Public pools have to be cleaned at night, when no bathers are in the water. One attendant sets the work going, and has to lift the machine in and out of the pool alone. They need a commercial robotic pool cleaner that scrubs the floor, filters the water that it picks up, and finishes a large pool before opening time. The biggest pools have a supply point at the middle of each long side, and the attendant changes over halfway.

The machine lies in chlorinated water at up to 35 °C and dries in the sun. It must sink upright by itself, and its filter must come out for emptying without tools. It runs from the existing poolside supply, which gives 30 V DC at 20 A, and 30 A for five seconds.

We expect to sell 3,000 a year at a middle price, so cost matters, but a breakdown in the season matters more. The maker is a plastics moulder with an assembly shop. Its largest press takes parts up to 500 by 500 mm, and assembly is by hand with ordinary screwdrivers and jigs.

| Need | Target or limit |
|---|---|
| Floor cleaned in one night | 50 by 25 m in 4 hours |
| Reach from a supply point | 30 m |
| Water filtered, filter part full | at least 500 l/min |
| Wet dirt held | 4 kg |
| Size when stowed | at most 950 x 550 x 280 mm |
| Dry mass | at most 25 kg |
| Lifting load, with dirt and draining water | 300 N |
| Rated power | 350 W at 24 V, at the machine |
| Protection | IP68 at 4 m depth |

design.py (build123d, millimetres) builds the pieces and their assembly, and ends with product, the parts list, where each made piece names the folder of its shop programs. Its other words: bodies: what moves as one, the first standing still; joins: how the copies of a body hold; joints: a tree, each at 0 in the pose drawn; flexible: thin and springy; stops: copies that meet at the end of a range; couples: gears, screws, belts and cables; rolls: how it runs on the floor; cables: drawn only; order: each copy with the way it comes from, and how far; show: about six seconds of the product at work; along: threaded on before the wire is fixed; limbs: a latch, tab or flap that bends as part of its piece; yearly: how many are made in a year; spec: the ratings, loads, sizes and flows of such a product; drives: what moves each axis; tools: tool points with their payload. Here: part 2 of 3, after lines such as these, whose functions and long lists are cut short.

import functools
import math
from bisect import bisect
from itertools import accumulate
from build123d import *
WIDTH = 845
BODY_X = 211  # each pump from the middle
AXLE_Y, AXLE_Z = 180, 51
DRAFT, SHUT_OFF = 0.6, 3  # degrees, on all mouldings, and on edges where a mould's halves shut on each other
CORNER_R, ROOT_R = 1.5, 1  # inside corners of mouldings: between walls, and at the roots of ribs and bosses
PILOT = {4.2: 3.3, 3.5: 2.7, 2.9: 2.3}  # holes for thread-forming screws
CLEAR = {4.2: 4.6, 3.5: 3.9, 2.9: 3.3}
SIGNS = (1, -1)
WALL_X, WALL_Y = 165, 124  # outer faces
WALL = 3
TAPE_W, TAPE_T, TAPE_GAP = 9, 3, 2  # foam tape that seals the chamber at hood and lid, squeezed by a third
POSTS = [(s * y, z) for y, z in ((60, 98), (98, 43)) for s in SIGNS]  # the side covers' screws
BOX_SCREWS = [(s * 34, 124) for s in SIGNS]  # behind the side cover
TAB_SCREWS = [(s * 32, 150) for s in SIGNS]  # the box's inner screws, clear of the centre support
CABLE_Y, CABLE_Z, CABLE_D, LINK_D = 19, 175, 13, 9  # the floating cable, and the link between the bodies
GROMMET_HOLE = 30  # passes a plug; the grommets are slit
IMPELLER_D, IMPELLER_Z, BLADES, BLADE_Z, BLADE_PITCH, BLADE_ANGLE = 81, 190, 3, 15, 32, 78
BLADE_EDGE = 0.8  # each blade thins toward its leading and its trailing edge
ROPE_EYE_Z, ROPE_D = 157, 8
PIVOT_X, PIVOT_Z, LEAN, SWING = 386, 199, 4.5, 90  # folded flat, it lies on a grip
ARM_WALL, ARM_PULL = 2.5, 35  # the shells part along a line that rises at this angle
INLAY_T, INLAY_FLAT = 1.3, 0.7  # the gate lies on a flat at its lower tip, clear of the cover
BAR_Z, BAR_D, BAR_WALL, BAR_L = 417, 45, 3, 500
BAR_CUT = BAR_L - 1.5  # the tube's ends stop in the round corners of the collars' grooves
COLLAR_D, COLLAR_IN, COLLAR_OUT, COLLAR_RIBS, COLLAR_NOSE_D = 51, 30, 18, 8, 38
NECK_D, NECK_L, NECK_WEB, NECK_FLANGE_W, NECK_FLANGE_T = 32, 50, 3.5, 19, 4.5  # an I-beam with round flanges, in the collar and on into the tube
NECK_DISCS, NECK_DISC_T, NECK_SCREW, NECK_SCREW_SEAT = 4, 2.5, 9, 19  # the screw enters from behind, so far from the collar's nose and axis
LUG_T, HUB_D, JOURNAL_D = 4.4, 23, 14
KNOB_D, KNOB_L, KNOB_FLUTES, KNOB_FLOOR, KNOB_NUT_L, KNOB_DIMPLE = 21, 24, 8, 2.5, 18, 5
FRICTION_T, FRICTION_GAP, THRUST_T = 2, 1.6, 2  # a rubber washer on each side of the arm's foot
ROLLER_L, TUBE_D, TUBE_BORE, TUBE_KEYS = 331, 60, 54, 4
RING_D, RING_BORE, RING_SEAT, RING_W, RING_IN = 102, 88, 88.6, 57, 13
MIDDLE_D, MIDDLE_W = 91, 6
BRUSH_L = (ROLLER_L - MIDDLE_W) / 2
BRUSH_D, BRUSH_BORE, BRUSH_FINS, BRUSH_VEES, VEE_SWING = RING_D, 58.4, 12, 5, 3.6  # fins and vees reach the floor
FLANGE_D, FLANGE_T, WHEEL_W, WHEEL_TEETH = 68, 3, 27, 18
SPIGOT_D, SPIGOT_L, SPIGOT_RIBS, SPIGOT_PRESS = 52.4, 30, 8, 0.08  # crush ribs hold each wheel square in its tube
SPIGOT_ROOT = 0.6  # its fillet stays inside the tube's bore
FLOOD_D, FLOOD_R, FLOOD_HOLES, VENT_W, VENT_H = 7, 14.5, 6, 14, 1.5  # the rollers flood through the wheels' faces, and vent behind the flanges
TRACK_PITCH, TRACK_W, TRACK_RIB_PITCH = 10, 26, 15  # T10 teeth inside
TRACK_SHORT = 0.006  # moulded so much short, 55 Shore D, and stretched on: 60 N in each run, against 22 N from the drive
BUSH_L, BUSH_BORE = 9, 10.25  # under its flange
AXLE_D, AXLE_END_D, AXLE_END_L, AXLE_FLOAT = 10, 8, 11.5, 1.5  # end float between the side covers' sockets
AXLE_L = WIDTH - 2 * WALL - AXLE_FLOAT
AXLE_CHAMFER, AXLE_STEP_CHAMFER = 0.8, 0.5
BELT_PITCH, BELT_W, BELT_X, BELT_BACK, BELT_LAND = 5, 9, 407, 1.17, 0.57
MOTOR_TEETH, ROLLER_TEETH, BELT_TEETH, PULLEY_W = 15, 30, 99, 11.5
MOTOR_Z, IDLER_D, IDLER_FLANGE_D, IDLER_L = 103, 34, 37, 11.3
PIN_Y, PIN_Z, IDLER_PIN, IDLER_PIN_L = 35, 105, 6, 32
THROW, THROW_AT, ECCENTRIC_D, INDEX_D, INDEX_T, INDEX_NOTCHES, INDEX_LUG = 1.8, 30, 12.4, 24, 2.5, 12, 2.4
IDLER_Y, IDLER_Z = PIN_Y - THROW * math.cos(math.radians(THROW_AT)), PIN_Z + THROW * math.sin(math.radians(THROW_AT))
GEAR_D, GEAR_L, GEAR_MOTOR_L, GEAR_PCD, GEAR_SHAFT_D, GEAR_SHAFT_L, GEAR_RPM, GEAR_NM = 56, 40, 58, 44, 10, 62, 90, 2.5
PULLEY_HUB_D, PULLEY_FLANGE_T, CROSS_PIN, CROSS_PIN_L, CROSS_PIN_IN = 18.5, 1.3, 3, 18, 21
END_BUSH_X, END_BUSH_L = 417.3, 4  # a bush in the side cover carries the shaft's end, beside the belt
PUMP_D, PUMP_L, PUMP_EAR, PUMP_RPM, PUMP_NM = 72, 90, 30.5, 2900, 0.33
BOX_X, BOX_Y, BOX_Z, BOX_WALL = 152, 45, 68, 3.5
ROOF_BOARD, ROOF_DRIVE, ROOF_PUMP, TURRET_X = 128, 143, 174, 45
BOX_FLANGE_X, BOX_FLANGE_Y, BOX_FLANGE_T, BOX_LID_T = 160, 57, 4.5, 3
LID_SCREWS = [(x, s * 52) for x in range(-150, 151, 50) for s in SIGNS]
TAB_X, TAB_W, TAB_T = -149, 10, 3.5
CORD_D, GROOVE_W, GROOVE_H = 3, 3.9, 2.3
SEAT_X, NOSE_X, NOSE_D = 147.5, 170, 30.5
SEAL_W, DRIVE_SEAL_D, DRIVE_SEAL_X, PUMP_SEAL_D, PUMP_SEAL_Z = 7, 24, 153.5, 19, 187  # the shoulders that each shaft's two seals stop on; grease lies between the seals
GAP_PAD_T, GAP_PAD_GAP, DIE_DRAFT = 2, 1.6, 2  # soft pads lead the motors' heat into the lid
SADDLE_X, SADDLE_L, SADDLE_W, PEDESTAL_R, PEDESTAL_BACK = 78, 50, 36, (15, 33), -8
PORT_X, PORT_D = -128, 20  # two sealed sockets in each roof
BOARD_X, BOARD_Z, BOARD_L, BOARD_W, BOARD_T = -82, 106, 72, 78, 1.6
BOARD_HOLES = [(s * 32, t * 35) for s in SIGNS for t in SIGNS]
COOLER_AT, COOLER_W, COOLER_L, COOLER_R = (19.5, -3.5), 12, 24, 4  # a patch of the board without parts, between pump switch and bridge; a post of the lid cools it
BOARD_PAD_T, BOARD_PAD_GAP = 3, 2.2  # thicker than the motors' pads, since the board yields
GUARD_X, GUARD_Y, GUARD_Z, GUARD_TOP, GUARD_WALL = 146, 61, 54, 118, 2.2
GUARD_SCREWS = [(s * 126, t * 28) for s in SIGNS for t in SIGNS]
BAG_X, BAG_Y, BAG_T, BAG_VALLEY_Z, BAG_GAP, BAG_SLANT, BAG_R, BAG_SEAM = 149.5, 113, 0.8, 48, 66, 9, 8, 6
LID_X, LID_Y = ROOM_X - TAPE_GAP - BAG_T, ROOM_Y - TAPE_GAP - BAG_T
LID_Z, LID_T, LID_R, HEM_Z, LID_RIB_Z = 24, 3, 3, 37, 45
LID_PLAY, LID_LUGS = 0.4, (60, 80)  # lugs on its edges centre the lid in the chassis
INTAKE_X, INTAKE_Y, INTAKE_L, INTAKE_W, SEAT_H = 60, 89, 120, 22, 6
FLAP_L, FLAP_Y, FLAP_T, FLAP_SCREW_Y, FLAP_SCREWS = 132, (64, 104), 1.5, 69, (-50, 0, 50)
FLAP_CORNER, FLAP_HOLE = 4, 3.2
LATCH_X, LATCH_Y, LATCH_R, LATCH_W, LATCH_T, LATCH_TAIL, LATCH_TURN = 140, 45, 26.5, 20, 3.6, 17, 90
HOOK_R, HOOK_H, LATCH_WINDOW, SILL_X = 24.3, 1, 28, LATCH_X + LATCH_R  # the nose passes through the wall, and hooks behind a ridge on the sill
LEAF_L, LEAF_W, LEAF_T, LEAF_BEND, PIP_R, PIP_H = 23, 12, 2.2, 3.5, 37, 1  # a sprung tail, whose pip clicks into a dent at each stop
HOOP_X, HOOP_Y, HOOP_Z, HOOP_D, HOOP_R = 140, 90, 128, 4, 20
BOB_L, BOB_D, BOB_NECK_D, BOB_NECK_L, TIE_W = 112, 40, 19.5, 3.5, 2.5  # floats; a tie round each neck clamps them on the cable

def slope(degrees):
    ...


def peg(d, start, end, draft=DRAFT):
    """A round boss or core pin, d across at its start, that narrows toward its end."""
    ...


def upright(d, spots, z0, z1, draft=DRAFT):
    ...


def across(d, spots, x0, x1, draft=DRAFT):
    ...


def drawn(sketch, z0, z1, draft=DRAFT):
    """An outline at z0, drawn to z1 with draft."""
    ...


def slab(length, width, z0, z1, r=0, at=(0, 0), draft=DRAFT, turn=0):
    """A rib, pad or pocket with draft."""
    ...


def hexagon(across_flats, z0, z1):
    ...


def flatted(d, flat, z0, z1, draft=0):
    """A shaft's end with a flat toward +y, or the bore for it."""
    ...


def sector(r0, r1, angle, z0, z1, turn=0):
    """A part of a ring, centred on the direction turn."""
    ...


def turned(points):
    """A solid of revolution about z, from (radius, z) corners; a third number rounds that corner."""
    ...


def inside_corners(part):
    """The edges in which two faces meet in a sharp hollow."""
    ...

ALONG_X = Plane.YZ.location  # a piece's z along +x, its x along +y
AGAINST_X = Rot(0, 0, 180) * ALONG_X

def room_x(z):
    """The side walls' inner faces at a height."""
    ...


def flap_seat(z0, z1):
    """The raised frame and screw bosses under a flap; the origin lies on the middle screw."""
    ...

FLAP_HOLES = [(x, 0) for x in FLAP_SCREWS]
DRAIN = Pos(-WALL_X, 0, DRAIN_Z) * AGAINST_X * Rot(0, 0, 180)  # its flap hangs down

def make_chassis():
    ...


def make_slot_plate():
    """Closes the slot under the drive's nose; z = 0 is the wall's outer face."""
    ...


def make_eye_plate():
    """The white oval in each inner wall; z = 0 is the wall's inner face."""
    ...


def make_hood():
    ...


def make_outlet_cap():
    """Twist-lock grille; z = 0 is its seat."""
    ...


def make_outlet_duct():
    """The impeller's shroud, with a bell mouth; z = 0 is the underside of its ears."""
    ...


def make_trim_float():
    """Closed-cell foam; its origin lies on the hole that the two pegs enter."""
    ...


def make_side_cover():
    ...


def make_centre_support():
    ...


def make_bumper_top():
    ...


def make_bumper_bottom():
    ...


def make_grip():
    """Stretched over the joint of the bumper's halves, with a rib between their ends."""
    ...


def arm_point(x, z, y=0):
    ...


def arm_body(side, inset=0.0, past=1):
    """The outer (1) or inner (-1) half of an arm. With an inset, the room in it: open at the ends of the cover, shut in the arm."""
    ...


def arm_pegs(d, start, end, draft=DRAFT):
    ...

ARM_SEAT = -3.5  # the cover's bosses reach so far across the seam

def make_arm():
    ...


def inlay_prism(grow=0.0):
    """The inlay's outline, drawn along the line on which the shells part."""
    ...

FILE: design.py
def make_arm_cover():
    with BuildPart() as bosses:
        add(arm_pegs(7.2, 60, ARM_SEAT, 0.5))
        add(arm_body(1, 2, 8), mode=Mode.INTERSECT)
    with BuildPart() as recess:
        add(inlay_prism(0.15))
        add(arm_body(1, INLAY_T + 0.05), mode=Mode.SUBTRACT)
        add(Pos(25, -50, 0) * Solid.make_box(60, 100, 300), mode=Mode.INTERSECT)
    with BuildPart() as cover:
        add(arm_body(1))
        add(arm_body(1, ARM_WALL + 0.3), mode=Mode.SUBTRACT)
        add(recess.part, mode=Mode.SUBTRACT)
        add(bosses.part)
        add(arm_pegs(PILOT[2.9] + 0.1, ARM_SEAT - 1, ARM_SEAT + 8.2), mode=Mode.SUBTRACT)
    return cover.part


def make_arm_inlay():
    with BuildPart() as inlay:
        add(arm_body(1))
        add(arm_body(1, INLAY_T), mode=Mode.SUBTRACT)
        add(inlay_prism(), mode=Mode.INTERSECT)
    return inlay.part


def make_handle_tube():
    with BuildPart() as tube:
        Cylinder(BAR_D / 2, BAR_CUT)
        Cylinder(BAR_D / 2 - BAR_WALL, BAR_CUT, mode=Mode.SUBTRACT)
    return tube.part


def make_collar():
    """Cemented over and into the tube's end, which it seals, so that the handle floats; z = 0 is that end."""
    r, outer, inner, cup = COLLAR_D / 2, BAR_D / 2 + 0.05, BAR_D / 2 - BAR_WALL - 0.05, NECK_D / 2 + 0.1
    floor, screw = COLLAR_OUT - NECK_L - 0.5, COLLAR_OUT - NECK_SCREW
    with BuildPart() as collar:
        add(turned([(outer + 0.3, -COLLAR_IN), (r - 1.3, -COLLAR_IN), (r - 1, -3), (r, -3), (r, 0), (r - 0.8, 1.5), (r - 3, 2), (COLLAR_NOSE_D / 2, COLLAR_OUT),
                    (cup + 0.6, COLLAR_OUT), (cup, COLLAR_OUT - 0.6), (cup - (NECK_L - 0.1) * slope(DRAFT), floor, CORNER_R), (0, floor), (0, floor - WALL),
                    (inner - 1.3, floor - WALL), (inner - 0.33, floor - WALL + 1), (inner, 0, ROOT_R), (outer, 0, ROOT_R)]))
        add([Rot(0, 0, 360 * (k + 0.5) / COLLAR_RIBS) * slab(2.4, 2.2, -3, -COLLAR_IN, at=(r - 1.2, 0)) for k in range(COLLAR_RIBS)])
        add([peg(7.6, (r, 0, screw), (NECK_SCREW_SEAT, 0, screw)), peg(CLEAR[3.5], (r, 0, screw), (cup - 2, 0, screw), 0)], mode=Mode.SUBTRACT)
    return collar.part


def make_thrust_washer():
    """Keyed on the pivot, so that the swinging handle doesn't turn the knob."""
    with BuildPart() as washer:
        add(upright(HUB_D, [(0, 0)], 0, THRUST_T, 0))
        add(flatted(JOURNAL_D - 0.1, JOURNAL_D - 1.5, 0, THRUST_T), mode=Mode.SUBTRACT)
    return washer.part


def make_knob():
    with BuildPart() as knob:
        add(upright(KNOB_D, [(0, 0)], 0, 2, 0) + upright(KNOB_D, [(0, 0)], 2, KNOB_L, 1))
        fillet(knob.faces().sort_by(Axis.Z)[-1].edges(), 2.5)
        with PolarLocations(KNOB_D / 2 + 0.8, KNOB_FLUTES):
            add(peg(4.4, (0, 0, KNOB_L), (0, 0, 3), 1.2), mode=Mode.SUBTRACT)
        add([peg(6.6, (0, 0, 0), (0, 0, KNOB_FLOOR)), hexagon(10, KNOB_FLOOR, KNOB_FLOOR + KNOB_NUT_L)], mode=Mode.SUBTRACT)  # moulded over a DIN 6334 M6 nut
        add(upright(KNOB_DIMPLE, [(0, 0)], KNOB_L, KNOB_L - 1, 30), mode=Mode.SUBTRACT)
    return knob.part


# ======== Rollers and belts
def pitch_radius(teeth, pitch):
    return teeth * pitch / (2 * math.pi)


class Loop:
    """A belt's pitch line, clockwise round wheels (u, v, radius); a negative radius is an idler on its back. It starts where it leaves the first wheel."""

    def __init__(self, wheels):
        pairs = list(zip(wheels, wheels[1:] + wheels[:1]))
        normals = [math.atan2(b[1] - a[1], b[0] - a[0]) + math.acos((a[2] - b[2]) / math.dist(a[:2], b[:2])) for a, b in pairs]
        self.spans = []  # length, wheel, angle at the start, straight or not
        for (a, b), first, second in zip(pairs, normals, normals[1:] + normals[:1]):
            self.spans.append((math.sqrt(math.dist(a[:2], b[:2]) ** 2 - (a[2] - b[2]) ** 2), a, first, True))
            self.spans.append((abs(b[2]) * ((first - second) * math.copysign(1, b[2]) % math.tau), b, first, False))
        self.starts = [0, *accumulate(span[0] for span in self.spans)]
        self.length = self.starts[-1]

    def point(self, s, h):
        """The point s along the loop and h outside it."""
        s %= self.length
        k = min(bisect(self.starts, s), len(self.spans)) - 1
        _, (u, v, r), angle, straight = self.spans[k]
        run, angle = (s - self.starts[k], angle) if straight else (0, angle - (s - self.starts[k]) / r)
        return Vector(u + (r + h) * math.cos(angle) + run * math.sin(angle), v + (r + h) * math.sin(angle) - run * math.cos(angle))

    def wire(self, corners):
        edges = []
        for (s0, h0), (s1, h1) in zip(corners, corners[1:] + [(corners[0][0] + self.length, corners[0][1])]):
            a, mid, b = self.point(s0, h0), self.point((s0 + s1) / 2, h0), self.point(s1, h1)
            curved = h0 == h1 and (mid - (a + b) / 2).length > 0.05
            edges.append(Edge.make_three_point_arc(a, mid, b) if curved else Edge.make_line(a, b))
        return Wire(edges)


WHEEL_R = pitch_radius(WHEEL_TEETH, TRACK_PITCH)
MOTOR_R, ROLLER_R = pitch_radius(MOTOR_TEETH, BELT_PITCH), pitch_radius(ROLLER_TEETH, BELT_PITCH)
TRACK_SCALE = 1 - TRACK_SHORT
TRACK = Loop([(s * AXLE_Y * TRACK_SCALE, 0, WHEEL_R * TRACK_SCALE) for s in (-1, 1)])  # as moulded
BELT = Loop([(-AXLE_Y, AXLE_Z, ROLLER_R), (-IDLER_Y, IDLER_Z, -IDLER_D / 2 - BELT_BACK), (0, MOTOR_Z, MOTOR_R)])
BELT_STEP = BELT.length / BELT_TEETH
BELT_PHASE = (BELT.spans[0][2] - math.pi / 2) * ROLLER_R  # a tooth lies in the top groove of the roller's pulley
MOTOR_PHASE = math.degrees(BELT.spans[3][2] - (BELT_PHASE - BELT.starts[3]) % BELT_STEP / MOTOR_R) - 90


def make_track():
    """Toothed inside, ribbed outside; it links the front and the rear roller."""
    pitch, rib_pitch = TRACK_PITCH * TRACK_SCALE, TRACK_RIB_PITCH * TRACK_SCALE
    teeth = [(k * pitch + u, h) for k in range(round(TRACK.length / pitch)) for u, h in ((-2.65, -0.9), (-1.75, -3.4), (1.75, -3.4), (2.65, -0.9))]
    ribs = [(k * rib_pitch + u, h) for k in range(round(TRACK.length / rib_pitch)) for u, h in ((-2, 1.6), (-1.3, 3.4), (1.3, 3.4), (2, 1.6))]
    with BuildPart() as track:
        extrude(Face(TRACK.wire(ribs), [TRACK.wire(teeth)]), TRACK_W, dir=(0, 0, 1))
    return track.part


def make_belt():
    half = ((0.58, 1.94), (1.44, 0.97), (1.8, 0))
    teeth = [(BELT_PHASE + k * BELT_STEP + u, -BELT_LAND - depth) for k in range(BELT_TEETH) for u, depth in [(-u, d) for u, d in half[::-1]] + list(half)]
    with BuildPart() as belt:
        extrude(Face(BELT.wire([(s, BELT_BACK) for s in BELT.starts[:-1]]), [BELT.wire(teeth)]), BELT_W, dir=(0, 0, 1))
    return belt.part


def belt_teeth(teeth):
    """The outline of an HTD 5M pulley, with a groove at the top."""
    tip = pitch_radius(teeth, BELT_PITCH) - BELT_LAND
    with BuildSketch() as outline:
        Circle(tip)
        with PolarLocations(tip - 0.35, teeth, 90):
            Circle(1.7, mode=Mode.SUBTRACT)
    return outline.sketch


def wheel_body(pulley):
    """The toothed end of a roller; z = 0 is the tube's end."""
    tip, top, spigot, press = WHEEL_R - 0.9, FLANGE_T + WHEEL_W, SPIGOT_D / 2, (TUBE_BORE + SPIGOT_PRESS) / 2
    with BuildSketch() as teeth:
        Circle(tip + 0.1)
        with PolarLocations(tip, WHEEL_TEETH, 90):
            Polygon((-2.5, -1.7), (1, -3.2), (1, 3.2), (-2.5, 1.7), align=None, mode=Mode.SUBTRACT)
    with BuildPart() as rib:
        for z, crest, half in ((0, press, 3), (4 - SPIGOT_L, press, 1.2), (1.5 - SPIGOT_L, spigot - 0.3, 1)):
            with BuildSketch(Plane.XY.offset(z)):
                Polygon((spigot - 0.8, -half), (crest, -half / 12), (crest, half / 12), (spigot - 0.8, half), align=None)
        loft(ruled=True)
    with BuildPart() as vent:
        add(sector(0, FLANGE_D / 2 + 1, math.degrees(VENT_W / spigot), -1, VENT_H))
        add(turned([(0, -1), (spigot + 0.05, -1), (spigot + 0.1, VENT_H, SPIGOT_ROOT), (FLANGE_D, VENT_H), (FLANGE_D, FLANGE_T), (0, FLANGE_T)]), mode=Mode.SUBTRACT)
    with BuildPart() as wheel:
        add(drawn(teeth.sketch, FLANGE_T, top, 0.5))
        add(turned([(0, -SPIGOT_L), (spigot - 1, -SPIGOT_L), (spigot - 0.3, 1.5 - SPIGOT_L), (spigot, 0, SPIGOT_ROOT), (FLANGE_D / 2, 0), (FLANGE_D / 2, FLANGE_T), (0, FLANGE_T)]))
        add(turned([(0, -SPIGOT_L), (spigot - 2.6, -SPIGOT_L), (spigot - 2.9, 0), (tip - 4.5, FLANGE_T), (tip - 4.75, top - WALL), (0, top - WALL)]), mode=Mode.SUBTRACT)
        add(upright(18, [(0, 0)], top - WALL, top - BUSH_L))
        add([slab(2 * tip - 8, 1.9, top - WALL, top - BUSH_L + 0.5, turn=turn) for turn in (30, 90, 150)])
        fillet(inside_corners(wheel.part).filter_by(lambda edge: edge.center().Z > top - BUSH_L + 1), ROOT_R)
        with PolarLocations(0, TUBE_KEYS, 45):
            add(vent.part, mode=Mode.SUBTRACT)
        with PolarLocations(0, SPIGOT_RIBS, 180 / SPIGOT_RIBS):
            add(rib.part)
        with PolarLocations(spigot, TUBE_KEYS, 45):  # for the tube's keys
            add(slab(12, 4.7, -SPIGOT_L, 0), mode=Mode.SUBTRACT)
        if pulley:
            add(drawn(belt_teeth(ROLLER_TEETH), top, top + PULLEY_W, 0.5))
            add(turned([(0, top), (ROLLER_R - 5.12, top, 0.6), (ROLLER_R - 5, top + PULLEY_W), (0, top + PULLEY_W)]), mode=Mode.SUBTRACT)
        with PolarLocations(FLOOD_R, FLOOD_HOLES):
            add(peg(FLOOD_D, (0, 0, top), (0, 0, top - WALL), 0), mode=Mode.SUBTRACT)
        add(upright(12, [(0, 0)], top, top - BUSH_L, 0) + upright(13, [(0, 0)], top, top - 0.6, 45), mode=Mode.SUBTRACT)  # seat of a 10 x 12 bush
    return wheel.part


def make_wheel():
    return wheel_body(pulley=False)


def make_drive_wheel():
    return wheel_body(pulley=True)


def tube_outline():
    with BuildSketch() as outline:
        Circle(TUBE_D / 2)
        Circle(TUBE_BORE / 2, mode=Mode.SUBTRACT)
        with PolarLocations(TUBE_BORE / 2 - 0.6, TUBE_KEYS, 45):
            Rectangle(4, 4)
    return outline.sketch


def make_roller_tube():
    with BuildPart() as tube:
        extrude(tube_outline(), ROLLER_L / 2, both=True)
    return tube.part


def brush_vees():
    """The middle line of a row of vees: a short slant before the foam ring, and the zigzag after it."""
    start = RING_IN + RING_W + 2
    vee = (BRUSH_L - 2 - start) / BRUSH_VEES
    return [(-VEE_SWING, 1), (VEE_SWING, RING_IN - 1), *[(VEE_SWING * (-1) ** k, start + k * vee / 2) for k in range(2 * BRUSH_VEES + 1)]]


def make_brush():
    """A soft sleeve with straight fins and rows of vees between them; z = 0 is the roller's end."""
    r, root, seat = BRUSH_D / 2, TUBE_D / 2 + 2, RING_SEAT / 2
    with BuildPart() as row:
        with BuildSketch(Plane.XZ):  # a straight fin, lower where the foam ring sits
            Polygon((root - 1, 0), (r, 0), (r, RING_IN), (seat, RING_IN), (seat, RING_IN + RING_W), (r, RING_IN + RING_W), (r, BRUSH_L), (root - 1, BRUSH_L), align=None)
        extrude(amount=1.1, both=True)
        with BuildSketch(Plane.YZ.rotated((0, 0, 180 / BRUSH_FINS)).offset(root - 1)):
            for line in (brush_vees()[:2], brush_vees()[2:]):
                Polygon(*[(u + 1, z) for u, z in line], *[(u - 1, z) for u, z in line[::-1]], align=None)
        extrude(amount=r - root + 0.8)
    with BuildPart() as brush:
        add(turned([(BRUSH_BORE / 2, 0), (root, 0), (root, BRUSH_L), (BRUSH_BORE / 2, BRUSH_L)]))
        with PolarLocations(0, BRUSH_FINS):
            add(row.part)
    return brush.part


def make_foam_ring():
    with BuildPart() as ring:
        Cylinder(RING_D / 2, RING_W)
        Cylinder(RING_BORE / 2, RING_W, mode=Mode.SUBTRACT)
    return ring.part


def make_middle_ring():
    r, bore = MIDDLE_D / 2, TUBE_D / 2 + 0.15
    with BuildPart() as ring:
        add(turned([(bore, 0), (bore + 0.1, -MIDDLE_W / 2), (bore + 2, -MIDDLE_W / 2), (bore + 2.1, -1), (r - 2.1, -1), (r - 2, -MIDDLE_W / 2), (r - 0.03, -MIDDLE_W / 2), (r, 0)]))
        mirror(about=Plane.XY)
    return ring.part


def make_axle():
    half, step, r, end = AXLE_L / 2, AXLE_L / 2 - AXLE_END_L, AXLE_D / 2, AXLE_END_D / 2
    with BuildPart() as axle:
        add(turned([(0, 0), (r, 0), (r, step - AXLE_STEP_CHAMFER), (r - AXLE_STEP_CHAMFER, step), (end, step), (end, half - AXLE_CHAMFER), (end - AXLE_CHAMFER, half), (0, half)]))
        mirror(about=Plane.XY)
    return axle.part


PULLEY_BELT_Z = BELT_X - BODY_X - SEAT_X - GEAR_SHAFT_L + CROSS_PIN_IN
PULLEY_PRESS_Z = PULLEY_BELT_Z + 2  # the bore's lead-in ends here


def make_motor_pulley():
    """Pressed on until the cross pin lies in its slot; z = 0 is that pin."""
    flange, end = PULLEY_BELT_Z - 0.2, PULLEY_BELT_Z + BELT_W + 0.1
    with BuildPart() as pulley:
        add(drawn(belt_teeth(MOTOR_TEETH), flange, end))
        add(upright(2 * MOTOR_R + 5, [(0, 0)], flange - PULLEY_FLANGE_T, flange, 0) + upright(PULLEY_HUB_D, [(0, 0)], flange - PULLEY_FLANGE_T, -CROSS_PIN))
        add(upright(GEAR_SHAFT_D - 0.08, [(0, 0)], PULLEY_BELT_Z, end, 0) + upright(GEAR_SHAFT_D + 0.4, [(0, 0)], -CROSS_PIN, PULLEY_PRESS_Z, 1.1), mode=Mode.SUBTRACT)
        add(slab(CROSS_PIN + 0.2, 2 * PULLEY_HUB_D, -CROSS_PIN, CROSS_PIN / 2), mode=Mode.SUBTRACT)
    return pulley.part


def make_idler():
    """z = 0 is the back of its flange, which lies toward the side cover."""
    r, bore, length = IDLER_D / 2, ECCENTRIC_D / 2 + 0.15, IDLER_L
    with BuildPart() as idler:
        add(turned([(bore, 0), (IDLER_FLANGE_D / 2, 0), (IDLER_FLANGE_D / 2, 1.2), (r + 0.05, 1.2, 0.5), (r - 0.05, length), (r - 2.2, length), (r - 2.32, 2.5), (bore + 2.32, 2.5), (bore + 2.2, length), (bore + 0.11, length)]))
        with PolarLocations((r + bore) / 2, 8):
            add(slab(r - bore - 2, 1.8, 2.5, length))
        fillet(inside_corners(idler.part), ROOT_R)
    return idler.part


def make_eccentric():
    """Sets the belt's tension; z = 0 lies on the post, about the pin."""
    top = INDEX_T + IDLER_L + 0.4
    with BuildPart() as eccentric:
        with BuildSketch():
            Circle(INDEX_D / 2)
            with PolarLocations(INDEX_D / 2, INDEX_NOTCHES):
                Rectangle(6, INDEX_LUG + 0.2, mode=Mode.SUBTRACT)
        extrude(amount=INDEX_T)
        add(upright(ECCENTRIC_D, [(THROW, 0)], INDEX_T, top))
        add(upright(IDLER_PIN + 0.35, [(0, 0)], top, 0, 0.5) + upright(IDLER_PIN + 1.2, [(0, 0)], 0, 0.6, 45), mode=Mode.SUBTRACT)
    return eccentric.part


# ======== Motor unit
def box_body(inset):
    """The box's three roofs: over the board, the pump and the gearmotor."""
    edge = CORNER_R + BOX_WALL - inset
    turret = lambda z: TURRET_X - inset - (z - BOX_Z) * slope(DRAFT)
    with BuildPart() as body:
        with BuildSketch(Plane.XZ) as roofs:
            halves = [[(s * WIDTH, BOX_Z), (s * WIDTH, z - inset), (s * turret(z - inset), z - inset), (s * turret(ROOF_PUMP - inset), ROOF_PUMP - inset)] for s, z in zip(SIGNS, (ROOF_DRIVE, ROOF_BOARD))]
            Polygon(*halves[0], *halves[1][::-1], align=None)
            steps = roofs.vertices().filter_by_position(Axis.X, -BOX_X, BOX_X).sort_by(Axis.Y)
            fillet(steps[:2], CORNER_R + inset)
            fillet(roofs.vertices().group_by(Axis.Y)[-1], edge + 0.5)
        extrude(amount=2 * BOX_Y, both=True)
        add(slab(2 * (BOX_X - inset), 2 * (BOX_Y - inset), BOX_Z, ROOF_PUMP + 1, 9 - inset), mode=Mode.INTERSECT)
        fillet(body.faces().sort_by(Axis.Z)[-1].edges().filter_by(Axis.X), edge)  # it runs on all round the roofs
    return body.part


def seal_line(grow):
    return 2 * (BOX_X + grow), 2 * (BOX_Y + grow), 9 + grow


PUMP_FACE = ROOF_PUMP - BOX_WALL
PUMP_EARS = [(s * PUMP_EAR, t * PUMP_EAR) for s in SIGNS for t in SIGNS]
GEAR_HOLES = [(GEAR_PCD / 2, 0), (0, GEAR_PCD / 2), (-GEAR_PCD / 2, 0)]
GEAR_SCREWS = [(y, MOTOR_Z + z) for y, z in GEAR_HOLES]
BOARD_SCREWS = [(BOARD_X + x, y) for x, y in BOARD_HOLES]
BOX_END, TAB_END = room_x(BOX_SCREWS[0][1] + 4.5), -room_x(TAB_SCREWS[0][1] + 4.5)

def make_motor_box():
    flange = BOX_Z + BOX_FLANGE_T
    with BuildPart() as groove:
        for grow, mode in ((GROOVE_W / 2, Mode.ADD), (-GROOVE_W / 2, Mode.SUBTRACT)):
            length, width, r = seal_line(grow)
            add(slab(length, width, BOX_Z, BOX_Z + GROOVE_H, r, draft=0), mode=mode)
        fillet(groove.faces().sort_by(Axis.Z)[-1].edges(), 0.4)
    with BuildPart() as box:
        add(box_body(0))
        add(slab(2 * BOX_FLANGE_X, 2 * BOX_FLANGE_Y, BOX_Z, flange, 8, draft=1))
        add(upright(8, LID_SCREWS, flange, flange + 8))
        add([slab(2.8, 2 * BOX_Y + 8, flange, ROOF_BOARD - 8, at=(x, 0), draft=0.5) for x in range(-125, 126, 50)])  # ribs against the water's pressure
        add(upright(26, [(0, 0)], ROOF_PUMP, PUMP_SEAL_Z + 2) + upright(8, PUMP_EARS, ROOF_PUMP, ROOF_PUMP + 9))
        fillet(inside_corners(box.part), ROOT_R)
        add(across(NOSE_D, [(0, MOTOR_Z)], BOX_X - 2, NOSE_X) + across(11.5, GEAR_SCREWS, BOX_X - 2, BOX_X + 0.3, 0))
        add([slab(TAB_T, TAB_W, ROOF_BOARD - BOX_WALL, z + TAB_W / 2, at=(TAB_X, y), draft=0.5) for y, z in TAB_SCREWS])
        add(across(9, BOX_SCREWS, BOX_X - 3, BOX_END) + across(9, TAB_SCREWS, TAB_X, TAB_END))
        add([box_body(BOX_WALL), groove.part], mode=Mode.SUBTRACT)
        add(upright(7, BOARD_SCREWS, ROOF_BOARD - 1, BOARD_Z))
        add([slab(2, 8, ROOF_DRIVE - 2.5, z - 4, at=(SEAT_X + 1, y), draft=0) for y, z in GEAR_SCREWS])  # the gearmotor's seat
        add(upright(PILOT[3.5] + 0.1, LID_SCREWS, BOX_Z, flange + 8) + upright(PILOT[2.9] + 0.15, BOARD_SCREWS, BOARD_Z, ROOF_BOARD - BOX_WALL), mode=Mode.SUBTRACT)
        add(upright(PILOT[3.5] + 0.1, PUMP_EARS, ROOF_PUMP - BOX_WALL, ROOF_PUMP + 6.5), mode=Mode.SUBTRACT)
        add(upright(PUMP_SEAL_D, [(0, 0)], PUMP_FACE, PUMP_SEAL_Z, 0) + upright(10, [(0, 0)], PUMP_SEAL_Z, IMPELLER_Z, 0), mode=Mode.SUBTRACT)  # seat of two 8 x 19 x 7 seals
        add(upright(PUMP_SEAL_D + 0.9, [(0, 0)], PUMP_FACE, PUMP_FACE + 1.3, 20), mode=Mode.SUBTRACT)
        add(across(22, [(0, MOTOR_Z)], SEAT_X - 1, DRIVE_SEAL_X, 0) + across(5.3, GEAR_SCREWS, SEAT_X - 1, BOX_X + 1, 0), mode=Mode.SUBTRACT)  # the gearmotor's pilot
        add(across(DRIVE_SEAL_D, [(0, MOTOR_Z)], DRIVE_SEAL_X, NOSE_X, 0) + across(DRIVE_SEAL_D + 1.2, [(0, MOTOR_Z)], NOSE_X, NOSE_X - 1.8, 20), mode=Mode.SUBTRACT)  # seat of two 10 x 24 x 7 seals
        add(upright(PORT_D + 0.2, [(PORT_X, s * CABLE_Y) for s in SIGNS], ROOF_BOARD - BOX_WALL, ROOF_BOARD, 0), mode=Mode.SUBTRACT)  # M20 panel sockets
        add(across(PILOT[4.2] + 0.1, BOX_SCREWS, BOX_END, BOX_END - 10.5) + across(PILOT[4.2] + 0.1, TAB_SCREWS, TAB_END, TAB_END + 10.5), mode=Mode.SUBTRACT)
    return box.part


PEDESTAL_H, CAN_R = PUMP_FACE - PUMP_L - GAP_PAD_GAP - BOX_Z, GEAR_D / 2 - 2
COOLER, COOLER_H = (BOARD_X + COOLER_AT[0], -COOLER_AT[1]), BOARD_Z - BOARD_T - BOARD_PAD_GAP - BOX_Z


def pedestal_outline(grow):
    """Under the pump motor's end, clear of its bearing and its tags."""
    with BuildSketch() as outline:
        Circle(PEDESTAL_R[1] + grow)
        Circle(PEDESTAL_R[0] - grow, mode=Mode.SUBTRACT)
        with Locations((PEDESTAL_BACK - grow, 0)):
            Rectangle(PUMP_D, 2 * PUMP_D, align=(Align.MAX, Align.CENTER), mode=Mode.SUBTRACT)
        fillet(outline.vertices(), 2.5 + grow / 2)
    return outline.sketch


def heat_bosses(inset):
    """The saddle under the gearmotor, the pedestal under the pump and the post under the board; with an inset, their hollows, which the pool wets."""
    base = -BOX_LID_T if inset else 0
    grow = 0.5 + (COOLER_H - base) * slope(DIE_DRAFT) - inset
    post = slab(COOLER_W + 2 * grow, COOLER_L + 2 * grow, base, COOLER_H - inset, COOLER_R + grow, COOLER, DIE_DRAFT)
    with BuildPart() as saddle:
        add(slab(SADDLE_L + 2 - 2 * inset, SADDLE_W + 2 - 2 * inset, base, MOTOR_Z - BOX_Z, 4.5 - inset, (SADDLE_X, 0), DIE_DRAFT))
        add(across(2 * (CAN_R + GAP_PAD_GAP + inset), [(0, MOTOR_Z - BOX_Z)], 0, BOX_X, 0), mode=Mode.SUBTRACT)
    return [saddle.part, drawn(pedestal_outline(0.6 - inset), base, PEDESTAL_H - inset, DIE_DRAFT), post]


def make_box_lid():
    """Die-cast: it shuts the box and cools both motors and the board; z = 0 is its sealing face."""
    deep = GUARD_Z + GUARD_WALL - BOX_Z
    with BuildPart() as lid:
        add(slab(2 * BOX_FLANGE_X, 2 * BOX_FLANGE_Y, 0, -BOX_LID_T, 8, draft=DIE_DRAFT))
        add(slab(2 * BOX_X + 3, 2 * BOX_Y + 3, -BOX_LID_T, -10, 10, draft=DIE_DRAFT))  # a rib under the seal keeps it squeezed
        add(slab(2 * BOX_X - 2, 2 * BOX_Y - 2, -10, -BOX_LID_T, 8, draft=DIE_DRAFT), mode=Mode.SUBTRACT)
        add([slab(2.6, 2 * BOX_Y, -BOX_LID_T, -9, at=(x, 0), draft=DIE_DRAFT) for x in (-100, -50, -20, 42, 112)])
        add(heat_bosses(0))
        add(heat_bosses(BOX_LID_T), mode=Mode.SUBTRACT)
        add(upright(7.5, GUARD_SCREWS, -BOX_LID_T, deep, DIE_DRAFT))
        add(upright(CLEAR[3.5] + 0.2, LID_SCREWS, -BOX_LID_T, 0, DIE_DRAFT) + upright(2.7, GUARD_SCREWS, deep, -BOX_LID_T - 0.5, 1.5), mode=Mode.SUBTRACT)
    return lid.part


def make_pump_pad():
    with BuildPart() as pad:
        extrude(pedestal_outline(0), GAP_PAD_T)
    return pad.part


def make_board_pad():
    with BuildPart() as pad:
        with BuildSketch():
            RectangleRounded(COOLER_W, COOLER_L, COOLER_R)
        extrude(amount=BOARD_PAD_T)
    return pad.part


def make_drive_pad():
    """Bent into the saddle; z is the gearmotor's axis."""
    r = CAN_R + GAP_PAD_GAP
    with BuildPart() as pad:
        add(sector(r - GAP_PAD_T, r, 2 * math.degrees(math.asin(SADDLE_W / 2 / r)), -SADDLE_L / 2, SADDLE_L / 2, -90))
    return pad.part


def blade(reach=IMPELLER_D / 2):
    """A blade of lens section, thickest at its root."""
    sections = []
    for k in range(7):
        turn, fullness = BLADE_ANGLE * (k / 6 - 0.5), 1 - (k / 3 - 1) ** 2
        z = BLADE_Z - BLADE_PITCH * turn / 360
        root, tip = ((2.4 - radius / 30) * fullness + BLADE_EDGE / 2 * (1 - fullness) for radius in (5, reach))
        corners = [(5, 0, z - root), (reach, 0, z - tip), (reach, 0, z + tip), (5, 0, z + root)]
        sections.append(Rot(0, 0, turn) * Wire.make_polygon(corners))
    return Solid.make_loft(sections)


def make_impeller():
    """Three blades of constant pitch; turning anticlockwise from above, they lift the water. z = 0 is the shaft's shoulder."""
    with BuildPart() as impeller:
        add(turned([(0, 0), (6.4, 0), (6.6, 13.5), (6.6, 16.5), (6.4, 25), (0, 25)]))
        with PolarLocations(0, BLADES):
            add(blade())
        add(flatted(6.45, 5.45, 0, 22, 0.55), mode=Mode.SUBTRACT)
        add(upright(3.3, [(0, 0)], 22, 25, 0), mode=Mode.SUBTRACT)
    return impeller.part


def make_board():
    with BuildPart() as board:
        with BuildSketch():
            Rectangle(BOARD_L, BOARD_W)
            with Locations(*BOARD_HOLES):
                Circle(1.6, mode=Mode.SUBTRACT)
        extrude(amount=BOARD_T)
    return board.part


def guard_body(inset):
    with BuildPart() as body:
        with BuildSketch(Plane.YZ):
            y, lean = GUARD_Y - inset, (GUARD_TOP - GUARD_Z) * slope(1.5)
            Polygon((-y, inset), (y, inset), (y + lean, GUARD_TOP - GUARD_Z), (-y - lean, GUARD_TOP - GUARD_Z), align=None)
        extrude(amount=GUARD_X + inset, both=True)
    return body.part


def make_guard():
    """A perforated tray that keeps the bag off the motor box; z = 0 is its underside."""
    columns = range(-126, 127, 21)
    with BuildPart() as guard:
        add(guard_body(0))
        add(guard_body(GUARD_WALL), mode=Mode.SUBTRACT)
        with BuildSketch():
            with Locations(*[(x, y) for x in columns for y in range(-42, 43, 14) if (x, y) not in GUARD_SCREWS]):
                Rectangle(16, 10)
            with Locations(*GUARD_SCREWS):
                Circle(CLEAR[2.9] / 2)
        extrude(amount=GUARD_WALL, mode=Mode.SUBTRACT)
        with BuildSketch(Plane.XZ):
            with Locations(*[(x, z) for x in columns for z in (14, 33, 52)]):
                Rectangle(16, 14)
        extrude(amount=GUARD_Y + 5, both=True, mode=Mode.SUBTRACT)
    return guard.part


# ======== Bottom lid and filter
def pip(play=0.0):
    return peg(4.5 + 2 * play, (-PIP_R, 0, 0), (-PIP_R, 0, PIP_H + play), 45)


def make_bottom_lid():
    """z = 0 is the underside of its plate."""
    hem, seat, lug = HEM_Z - LID_Z, LID_T + SEAT_H, room_x(LID_Z + LID_T) - LID_PLAY - LID_X
    hoops = [(s * HOOP_X, t * HOOP_Y) for s in SIGNS for t in SIGNS]
    latches, intakes = ([(s * x, s * y) for s in SIGNS] for x, y in ((LATCH_X, LATCH_Y), (INTAKE_X, INTAKE_Y)))
    flap_screws = [(s * (INTAKE_X + x), s * FLAP_SCREW_Y) for s in SIGNS for x in FLAP_SCREWS]
    with BuildPart() as lid:
        add(slab(2 * LID_X, 2 * LID_Y, LID_T, hem, LID_R))  # the bag's hem grips this rim
        add(slab(2 * LID_X - 4.8, 2 * LID_Y - 4.8, hem, LID_T, 1), mode=Mode.SUBTRACT)
        add(slab(2 * LID_X, 2 * LID_Y, 0, LID_T, LID_R, draft=0))
        for y in (-56, -20, 20, 56):  # ribs carry the water's weight to the latches, and step down under the hem
            add([slab(2 * LID_X - 3, 2.2, LID_T, hem - 0.5, at=(0, y)), slab(2 * BAG_X - 6, 2.2, LID_T, LID_RIB_Z - LID_Z, at=(0, y))])
        add([slab(2.2, 112, LID_T, LID_RIB_Z - LID_Z - 1, at=(x, 0)) for x in (-125, -42, 42, 125)])
        add(upright(8.5, hoops, LID_T, 18) + upright(11.5, latches, LID_T, LID_T + 3))
        add([Rot(0, 0, turn) * Pos(INTAKE_X, FLAP_SCREW_Y) * part for turn in (0, 180) for part in flap_seat(LID_T, seat)])
        add([slab(INTAKE_L + 5, INTAKE_W + 5, 0, -10, 5, at) for at in intakes])  # nozzles near the floor
        fillet(inside_corners(lid.part).filter_by(lambda edge: edge.bounding_box().min.Z < LID_T + 0.1), ROOT_R - 0.1)
        for s, t in [(s, t) for s in SIGNS for t in SIGNS]:
            add([slab(14, 2 * lug, 0, LID_T, at=(s * LID_LUGS[0], t * LID_Y), draft=0), slab(2 * lug, 14, 0, LID_T, at=(s * LID_X, t * LID_LUGS[1]), draft=0)])
        for at in intakes:
            add([slab(INTAKE_L + 0.2, INTAKE_W + 0.2, seat, 1.5, 2.6, at, 0.76), slab(INTAKE_L + 0.3, INTAKE_W + 0.3, -10, 1.5, 2.65, at, 0.76)], mode=Mode.SUBTRACT)
        add(upright(HOOP_D + 0.2, hoops, 18, LID_T, 0.55) + upright(PILOT[2.9] + 0.1, flap_screws, seat, 0), mode=Mode.SUBTRACT)
        add(upright(4.3, latches, 0, LID_T, 0) + [Pos(*at) * hexagon(6.95, LID_T, LID_T + 3) for at in latches], mode=Mode.SUBTRACT)  # pockets for ISO 10511 M4 nuts
        for turn in (0, 180):  # each latch's two stops, and the dents for its pip
            at, stop = Rot(0, 0, turn) * Pos(LATCH_X, LATCH_Y), -LATCH_W / 2 - 2.05
            add([at * post for post in upright(4, [(15, stop), (stop, 15)], 0, -LATCH_T)])
            add([at * Rot(0, 0, angle) * pip(0.1) for angle in (0, LATCH_TURN)], mode=Mode.SUBTRACT)
    return lid.part


def make_latch():
    """A turn button with a hooked nose and a sprung tail; z = 0 lies on the lid."""
    with BuildSketch() as outline:
        Circle(LATCH_R)
        with Locations((LATCH_R - LATCH_TAIL, 0)):
            SlotOverall(2 * LATCH_R, LATCH_W, mode=Mode.INTERSECT)
    with BuildPart() as hook:
        add(sector(HOOK_R, LATCH_R - 0.05, 40, -LATCH_T, -LATCH_T - HOOK_H))
    with BuildPart() as latch:
        add([drawn(outline.sketch, 0, -LATCH_T), hook.part, pip()])
        add(slab(LEAF_L + 8, LEAF_W, 0, -LEAF_T, 3, (4 - LATCH_TAIL - LEAF_L / 2, 0), 0))
        add([slab(length, 2.4, -LATCH_T, -8, 1, (x, 0)) for x, length in ((-11, 9), (13, 13))])  # finger wings, above the skirt's edge
        add(upright(4.2, [(0, 0)], 0, -LATCH_T, 0), mode=Mode.SUBTRACT)
    return latch.part


def make_flap():
    """A one-way valve at an intake or a drain; its origin lies on its middle screw."""
    with BuildPart() as flap:
        with BuildSketch():
            with Locations((0, sum(FLAP_Y) / 2 - FLAP_SCREW_Y)):
                RectangleRounded(FLAP_L, FLAP_Y[1] - FLAP_Y[0], FLAP_CORNER)
            with Locations(*FLAP_HOLES):
                Circle(FLAP_HOLE / 2, mode=Mode.SUBTRACT)
        extrude(amount=FLAP_T)
    return flap.part


def make_bag_hoop():
    """Its legs are bent further than they sit, and spring into the lid's sockets."""
    high = HOOP_Z - LID_Z - LID_T
    with BuildPart() as hoop:
        with BuildLine() as path:
            FilletPolyline((-HOOP_X, 0, 0), (-HOOP_X, 0, high), (HOOP_X, 0, high), (HOOP_X, 0, 0), radius=HOOP_R)
        with BuildSketch():
            with Locations((-HOOP_X, 0)):
                Circle(HOOP_D / 2)
        sweep(path=path.line)
    return hoop.part


def hem_body(grow, high):
    return slab(2 * (LID_X - 0.2 + grow), 2 * (LID_Y - 0.2 + grow), 0, high, LID_R + grow)


BAG_TOP, BAG_FOOT = HOOP_Z + HOOP_D / 2 - LID_Z - LID_T, HEM_Z - LID_Z - LID_T
BAG_HALF = [(BAG_GAP, BAG_VALLEY_Z - LID_Z - LID_T), (BAG_GAP + BAG_SLANT, BAG_TOP), (BAG_Y, BAG_TOP), (BAG_Y, BAG_FOOT)]  # the inside's corners, from the middle outward


def bag_section(grow):
    """Two pockets with a valley under the motor box; the origin lies on the lid's plate."""
    with BuildSketch() as section:
        Polygon(*[(-y, z) for y, z in BAG_HALF], *BAG_HALF[::-1], align=None)
        fillet([v for v in section.vertices() if v.Y > BAG_FOOT + 1], BAG_R)
        if grow:
            offset(amount=grow, kind=Kind.INTERSECTION)
            split(bisect_by=Plane.XZ.offset(-BAG_FOOT), keep=Keep.BOTTOM)
    return section.sketch


def make_filter_bag():
    """One cloth, draped over both hoops; z runs along them."""
    with BuildPart() as bag:
        extrude(bag_section(BAG_T) - bag_section(0), BAG_X, both=True)
    return bag.part


def make_bag_end():
    with BuildPart() as end:
        extrude(bag_section(BAG_T), BAG_T, dir=(0, 0, 1))
    return end.part


def make_elastic_hem():
    """Sewn round the bag's mouth, and stretched over the lid's rim; z = 0 is the lid's plate."""
    x, y = BAG_X + BAG_T, BAG_Y + BAG_T
    with BuildPart() as hem:
        add([hem_body(BAG_T, BAG_FOOT + BAG_T), slab(2 * (x + BAG_T), 2 * (y + BAG_T), BAG_FOOT, BAG_FOOT + BAG_SEAM, BAG_T, draft=0)])
        add([hem_body(0, BAG_FOOT), slab(2 * x, 2 * y, 0, BAG_TOP, draft=0)], mode=Mode.SUBTRACT)
    return hem.part


def make_hem_tape():
    """Sewn round the bag's hem: it seals on the chassis and presses the cloth on the lid."""
    with BuildPart() as tape:
        add(hem_body(BAG_T + TAPE_T, TAPE_W))
        chamfer(tape.faces().sort_by(Axis.Z)[-1].edges(), 1.2)
        add(hem_body(BAG_T, TAPE_W), mode=Mode.SUBTRACT)
    return tape.part


def make_cable_float():
    r, half, neck, end = BOB_D / 2, BOB_L / 2, BOB_NECK_D / 2, BOB_L / 2 + BOB_NECK_L
    with BuildPart() as bob:
        with BuildSketch(Plane.XZ):
            with BuildLine():
                Spline((neck, -half), (15, 8 - half), (r - 1, 28 - half), (r, 0), (r - 1, half - 28), (15, half - 8), (neck, half))
                Polyline((neck, half), (neck, end), (CABLE_D / 2, end), (CABLE_D / 2, -end), (neck, -end), (neck, -half))
            make_face()
        revolve(axis=Axis.Z)
        add([Rot(90 * s, 0, 0) * slab(3.5, 16, r + 1, r - 3, 1.7, (0, t * 20), 2) for s in SIGNS for t in SIGNS], mode=Mode.SUBTRACT)
    return bob.part


# ======== Bought parts
def pan_screw(d, length, head, high, tip):
    """Pan head with a cross recess; the shank points to -z."""
    with BuildPart() as screw:
        add(turned([(0, -length), (tip[0] / 2, -length), (d / 2, tip[1] - length), (d / 2, 0), (head / 2, 0), (head / 2, high), (0, high)]))
        fillet(screw.faces().sort_by(Axis.Z)[-1].edges(), high * 0.5)
        add([slab(d * 0.95, d * 0.2, high, high * 0.35, turn=turn, draft=0) for turn in (0, 90)], mode=Mode.SUBTRACT)
    return screw.part


def make_tapping_screw(d, length):
    return pan_screw(d, length, 1.9 * d, 0.83 * d, (0.2 * d, 0.8 * d))


def make_machine_screw(d, length):
    head, high = {3: (5.6, 2.4), 4: (8, 3.1), 5: (9.5, 3.7)}[d]
    return pan_screw(d, length, head, high, (0.77 * d, 0.12 * d))


def make_tie_bolt():
    with BuildPart() as bolt:
        add(turned([(0, -110), (1.9, -110), (2.5, -109.4), (2.5, 0), (4.25, 0), (4.25, 4.5), (3.85, 5), (0, 5)]))
        add(hexagon(4, 2.25, 5), mode=Mode.SUBTRACT)
    return bolt.part


def make_lock_nut(d):
    flats, high, collar, top = {4: (7, 3.2, 6.6, 5), 5: (8, 4.7, 7.5, 6.2)}[d]
    with BuildPart() as nut:
        add([hexagon(flats, 0, high), peg(collar, (0, 0, high), (0, 0, top), 15)])
        Cylinder(d / 2, 2 * top, mode=Mode.SUBTRACT)
    return nut.part


def make_knob_nut():
    with BuildPart() as nut:
        add(hexagon(10, 0, KNOB_NUT_L))
        Cylinder(3, 2 * KNOB_NUT_L, mode=Mode.SUBTRACT)
    return nut.part


def make_cable_tie():
    r = BOB_NECK_D / 2 - 0.2
    with BuildPart() as tie:
        add([peg(2 * r + 2, (0, 0, -TIE_W / 2), (0, 0, TIE_W / 2), 0), slab(3.5, 4.5, -TIE_W / 2, TIE_W / 2, at=(r + 2, 0), draft=0)])
        Cylinder(r, TIE_W, mode=Mode.SUBTRACT)
    return tie.part


def make_ring(bore, outside, z0, z1):
    with BuildPart() as ring:
        add(turned([(bore / 2, z0), (outside / 2, z0), (outside / 2, z1), (bore / 2, z1)]))
    return ring.part


def make_dowel(d, length):
    with BuildPart() as pin:
        Cylinder(d / 2, length, align=(Align.CENTER, Align.CENTER, Align.MIN))
        chamfer(pin.edges().filter_by(GeomType.CIRCLE), d / 10)
    return pin.part


def make_spring_pin():
    with BuildPart() as pin:
        add(make_dowel(CROSS_PIN, CROSS_PIN_L))
        add([peg(CROSS_PIN - 1.2, (0, 0, 0), (0, 0, CROSS_PIN_L), 0), slab(CROSS_PIN, 0.4, 0, CROSS_PIN_L, at=(CROSS_PIN / 2, 0), draft=0)], mode=Mode.SUBTRACT)
    return pin.part


def make_carriage_bolt():
    with BuildPart() as bolt:
        add(turned([(0, -35), (2.4, -35), (3, -34.4), (3, -17), (2.68, -16.5), (2.68, 0), (8, 0), (8, 0.8), (6, 2.3), (3, 3.3), (0, 3.5)]))
        add(slab(6, 6, -4, 0, draft=0))
    return bolt.part


def make_bush(length):
    with BuildPart() as bush:
        add(turned([(BUSH_BORE / 2, -length), (5.7, -length), (6.03, 0.8 - length), (6.03, 0), (9, 0), (9, 1), (BUSH_BORE / 2 + 0.4, 1), (BUSH_BORE / 2, 0.6)]))
    return bush.part


def make_shaft_seal(d, outside):
    """Twin-lip seal, 7 wide; its sprung lip faces +z."""
    r, h, w = d / 2 - 0.2, (outside - d) / 2 + 0.3, SEAL_W  # lip and seat as they are before fitting
    ring = [(0.93, 0), (1, 0.1), (1, 0.9), (0.93, 1), (0.76, 1), (0.72, 0.95), (0.72, 0.28)]
    lip = [(0.3, 0.28), (0.25, 0.42), (0.38, 0.58), (0.4, 0.74), (0.3, 0.95), (0.23, 0.95), (0, 0.72), (0.205, 0.28), (0.2, 0.18), (0, 0.1), (0, 0.04), (0.22, 0)]
    with BuildPart() as seal:
        add(turned([(r + a * h, b * w) for a, b in ring] + [(r + a * w, b * w) for a, b in lip]))
    return seal.part


def make_lid_seal():
    length, width, r = seal_line(0)
    with BuildSketch() as line:
        RectangleRounded(length, width, r)
    with BuildPart() as seal:
        with BuildSketch(Plane.YZ):
            with Locations((width / 2, 0)):
                Circle(CORD_D / 2)
        sweep(path=line.sketch.wire())
    return seal.part


PORT_IN, PORT_OUT, PORT_THREAD, PORT_BORE, PLUG_TAIL = 15, 14, 22, 16, 24


def poles(d, z0, z1):
    return upright(d, [(s * 3, t * 3) for s in SIGNS for t in SIGNS], z0, z1, 0)


def make_box_socket():
    """Potted panel socket with a key; z = 0 is the roof."""
    r = PORT_D / 2
    with BuildPart() as port:
        add(turned([(0, 4 - PORT_IN), (r - 0.7, 4 - PORT_IN), (r, 4.7 - PORT_IN), (r, 1), (13, 1), (13, 3.5), (PORT_THREAD / 2, 3.5), (PORT_THREAD / 2, PORT_OUT - 0.7), (PORT_THREAD / 2 - 0.7, PORT_OUT),
                    (PORT_BORE / 2 + 0.5, PORT_OUT), (PORT_BORE / 2, PORT_OUT - 0.5), (PORT_BORE / 2, 4), (0, 4)]))
        add(poles(3.2, 4 - PORT_IN, -PORT_IN) + poles(2.5, 4, PORT_OUT - 2) + [slab(2, 2, 4, PORT_OUT - 1, at=(PORT_BORE / 2 - 0.5, 0), draft=0)])
    return port.part


def screw_collar(top):
    """It screws down on a socket's mouth."""
    with BuildPart() as collar:
        add(turned([(PORT_THREAD / 2 + 0.6, 5), (13.5, 5), (13.5, top - 1), (12.5, top), (0, top), (0, PORT_OUT), (PORT_THREAD / 2, PORT_OUT), (PORT_THREAD / 2, 5.6)]))
        with PolarLocations(14.2, 12):
            add(peg(3, (0, 0, 7), (0, 0, top), 0), mode=Mode.SUBTRACT)
    return collar.part


def make_box_plug():
    """Moulded on its cable, which leaves toward -x; plug and collar are one"""
    high = CABLE_Z - ROOF_BOARD
    with BuildPart() as plug:
        add([screw_collar(20), peg(PORT_BORE - 0.2, (0, 0, 4.5), (0, 0, PORT_OUT), 0), peg(19, (0, 0, 20), (0, 0, high), 0), peg(19, (0, 0, high), (-PLUG_TAIL, 0, high), 3)])
        with Locations((0, 0, high)):
            Sphere(9.8)
        add(poles(2.6, 4, PORT_OUT - 1) + [slab(2.2, 2.2, 4, PORT_OUT - 0.5, at=(PORT_BORE / 2 - 0.5, 0), draft=0)], mode=Mode.SUBTRACT)
    return plug.part


def make_socket_nut():
    with BuildPart() as nut:
        add(hexagon(24, -5, 0))
        Cylinder(PORT_D / 2, 12, mode=Mode.SUBTRACT)
    return nut.part


def make_socket_cap():
    return screw_collar(PORT_OUT + 3)


def make_grommet(d):
    """For a cable of that size; blind without one."""
    wall, bore, hole = WALL_X - room_x(CABLE_Z), d / 2 + 0.1 * bool(d), GROMMET_HOLE / 2
    with BuildPart() as grommet:
        add(turned([(hole + 2, -2), (hole + 2, 0), (hole, 0), (hole, wall), (hole + 1, wall), (hole + 1, wall + 0.6), (hole - 0.5, wall + 2),
                    (hole - 3, wall + 2), (hole - 3, 0), (bore, 0), (bore, -2)]))
    return grommet.part


GEAR_BACK = GEAR_L + GEAR_MOTOR_L


def make_gearmotor():
    with BuildPart() as motor:
        add(upright(GEAR_D, [(0, 0)], -GEAR_L, 0, 0))
        chamfer(motor.edges().filter_by(GeomType.CIRCLE), 0.5)
        add(upright(2 * CAN_R, [(0, 0)], -GEAR_L, -GEAR_BACK, 0) + upright(21.9, [(0, 0)], 0, 4, 0))
        add(upright(34, [(0, 0)], -GEAR_BACK, -GEAR_BACK - 8, 3))  # Hall encoder under its cap
        add(slab(5, 24, -GEAR_BACK, -GEAR_BACK - 7, at=(-21, 0), draft=0))  # its six-way socket
        add(upright(5, GEAR_HOLES, 0, -12, 0) + upright(GEAR_SHAFT_D + 0.1, [(0, 0)], 4, -20, 0), mode=Mode.SUBTRACT)
    return motor.part


def make_gearmotor_shaft():
    """Its end is coned and its cross hole countersunk, to pass the seals' lips."""
    pin, r = GEAR_SHAFT_L - CROSS_PIN_IN, GEAR_SHAFT_D / 2
    with BuildPart() as shaft:
        add(turned([(0, -20), (r, -20), (r, GEAR_SHAFT_L - 0.8), (r - 0.45, GEAR_SHAFT_L), (0, GEAR_SHAFT_L)]))
        add([peg(CROSS_PIN, (0, -r, pin), (0, r, pin), 0), *[peg(CROSS_PIN + 1.4, (0, s * r, pin), (0, s * (r - 1), pin), 45) for s in SIGNS]], mode=Mode.SUBTRACT)
    return shaft.part


PUMP_SHOULDER = IMPELLER_Z - PUMP_FACE
PUMP_TAGS = [(-22, s * 8) for s in SIGNS]


def make_pump_motor():
    with BuildPart() as motor:
        add(upright(PUMP_D, [(0, 0)], -PUMP_L, 0, 0))
        fillet(motor.faces().sort_by(Axis.Z)[0].edges(), 3)
        with BuildSketch():  # the cap, with four ears
            Circle(PUMP_D / 2 + 2)
            for turn in (45, -45):
                SlotCenterToCenter(2 * math.hypot(PUMP_EAR, PUMP_EAR), 10, rotation=turn)
            with Locations(*PUMP_EARS):
                Circle(CLEAR[3.5] / 2, mode=Mode.SUBTRACT)
        extrude(amount=-4)
        add(upright(PUMP_SEAL_D - 0.1, [(0, 0)], 0, 2.4, 0) + upright(26, [(0, 0)], -PUMP_L, -PUMP_L - 7, 0))  # pilot, and the rear 608 bearing's boss
        add([slab(0.8, 6.3, -PUMP_L, -PUMP_L - 7, at=spot, draft=0) for spot in PUMP_TAGS])
        add(upright(8.1, [(0, 0)], 2.4, -30, 0), mode=Mode.SUBTRACT)
    return motor.part


def make_pump_shaft():
    with BuildPart() as shaft:
        add(turned([(0, -30), (4, -30), (4, PUMP_SHOULDER - 2.5), (3, PUMP_SHOULDER), (0, PUMP_SHOULDER)]))  # a cone leads the seals' lips on
        add(flatted(6, 5, PUMP_SHOULDER, PUMP_SHOULDER + 22))
        add(upright(3, [(0, 0)], PUMP_SHOULDER + 22, PUMP_SHOULDER + 12, 0), mode=Mode.SUBTRACT)
    return shaft.part


def make_desiccant():
    with BuildPart() as pack:
        Box(60, 40, 9, align=(Align.CENTER, Align.CENTER, Align.MIN))
        fillet(pack.edges(), 3)
    return pack.part


def make_knot(core):
    """Three turns of rope, drawn tight on what passes through them."""
    with BuildPart() as knot:
        with BuildLine() as turns:
            Helix(ROPE_D + 0.2, 3 * (ROPE_D + 0.2), (ROPE_D + core) / 2 - 0.3, center=(0, 0, -1.5 * ROPE_D))
        with BuildSketch(Plane(turns.line @ 0, z_dir=turns.line % 0)):
            Circle(ROPE_D / 2)
        sweep(path=turns.line, is_frenet=True)
    return knot.part


PLUG_D, PLUG_L = 28, 70


def make_supply_plug():
    """Keyed four-pole plug with a screw collar."""
    r = PLUG_D / 2
    with BuildPart() as plug:
        add(turned([(0, 0), (8.2, 0), (9.5, 16), (r - 3, 18), (r - 3, 48), (r, 48), (r, PLUG_L), (r - 3, PLUG_L), (r - 3, PLUG_L - 12), (0, PLUG_L - 12)]))
        with PolarLocations(5, 4):
            add(peg(2.5, (0, 0, PLUG_L - 12), (0, 0, PLUG_L - 3), 0))
        add(slab(3, 3, PLUG_L - 12, PLUG_L - 2, at=(r - 3.5, 0), draft=0))
    return plug.part


# ======== Places. The left body is the right one, turned round
SIDES = [Location(), Rot(0, 0, 180)]
BODIES = [side * Pos(BODY_X, 0, 0) for side in SIDES]
ROLLERS = [Pos(0, y, AXLE_Z) * body for body in BODIES for y in (-AXLE_Y, AXLE_Y)]
ROLLER_ENDS = [Pos(ROLLER_L / 2, 0, 0) * ALONG_X, Pos(-ROLLER_L / 2, 0, 0) * AGAINST_X]
HANDLE = Pos(0, 0, PIVOT_Z) * Rot(-LEAN, 0, 0)
ARMS = [HANDLE * side * Pos(PIVOT_X, 0, 0) for side in SIDES]
COLLARS = [at * Pos(arm_point(BAR_L / 2, BAR_Z)) * ALONG_X * side for at, side in zip(ARMS, SIDES)]
GEARMOTORS = [body * Pos(SEAT_X, 0, MOTOR_Z) * ALONG_X for body in BODIES]
DRIVE_SHAFTS = [place * Rot(0, 0, s * MOTOR_PHASE) for place, s in zip(GEARMOTORS, SIGNS)]
IDLER_POSTS = [Pos(0, -PIN_Y, PIN_Z) * body * Pos(WALL_X, 0, 0) * ALONG_X for body in BODIES]
CROSS_PINS = [shaft * Pos(0, CROSS_PIN_L / 2, GEAR_SHAFT_L - CROSS_PIN_IN) * Rot(90, 0, 0) for shaft in DRIVE_SHAFTS]
PORTS = [body * Pos(PORT_X, s * CABLE_Y, ROOF_BOARD) for body in BODIES for s in SIGNS]  # supply and link; the left body's link stays capped
GROMMETS = [body * Pos(-WALL_X, s * CABLE_Y, CABLE_Z) * ALONG_X for body in BODIES for s in SIGNS]
LIDS = [body * Pos(0, 0, LID_Z) * side for body in BODIES for side in SIDES]
LATCHES = [lid * Pos(LATCH_X, LATCH_Y, 0) for lid in LIDS]
FLAPS = [lid * Pos(INTAKE_X, FLAP_SCREW_Y, LID_T + SEAT_H) for lid in LIDS] + [body * DRAIN * Pos(0, 0, SEAT_H) for body in BODIES]  # four intakes, two drains
TRACK_X = [BODY_X + s * (ROLLER_L / 2 + FLANGE_T + WHEEL_W / 2) - TRACK_W / 2 for s in SIGNS]
TIES = [Pos(0, y, z) * Pos(BODY_X - room_x(z + 5), 0, 0) for y, z in POSTS]
TIE_HEADS = [Pos(0, y, z) * Pos(room_x(z + 5) - BODY_X, 0, 0) for y, z in POSTS]
BOBS = [((-56, 141, 219), (-0.74, 0.67, -0.03)), ((-234, 165, 208), (-0.96, 0.05, -0.28))]  # middle and direction: they lie behind the left hood
HITCH, KNOT = ((2, 72, 214), (-0.22, 1, 0.42)), ((0, -52, 188), (0, -1, -0.4))
PLUG_AT = (-120, 380, PLUG_D / 2)


def spots_z(spots, z, turn=Location()):
    return [Pos(x, y, z) * turn for x, y in spots]


def spots_x(spots, x, turn):
    return [Pos(x, y, z) * turn for y, z in spots]


def pointing(at, way):
    return Plane(at, z_dir=way).location


if __name__ == "__main__":
    chassis, slot_plate, eye_plate, hood, cap, duct, trim_float = make_chassis(), make_slot_plate(), make_eye_plate(), make_hood(), make_outlet_cap(), make_outlet_duct(), make_trim_float()
    cover, support, bumper_top, bumper_bottom, grip = make_side_cover(), make_centre_support(), make_bumper_top(), make_bumper_bottom(), make_grip()
    arm, arm_cover, inlay, bar, collar, thrust_washer, knob = make_arm(), make_arm_cover(), make_arm_inlay(), make_handle_tube(), make_collar(), make_thrust_washer(), make_knob()
    axle, tube, wheel, drive_wheel, brush, foam_ring, middle_ring = make_axle(), make_roller_tube(), make_wheel(), make_drive_wheel(), make_brush(), make_foam_ring(), make_middle_ring()
    track, belt, pulley, idler, eccentric, idler_pin = make_track(), make_belt(), make_motor_pulley(), make_idler(), make_eccentric(), make_dowel(IDLER_PIN, IDLER_PIN_L)
    bush, end_bush, pump_pad, drive_pad, board_pad = make_bush(BUSH_L), make_bush(END_BUSH_L), make_pump_pad(), make_drive_pad(), make_board_pad()
    box, box_lid, lid_seal, impeller, board, guard, desiccant = make_motor_box(), make_box_lid(), make_lid_seal(), make_impeller(), make_board(), make_guard(), make_desiccant()
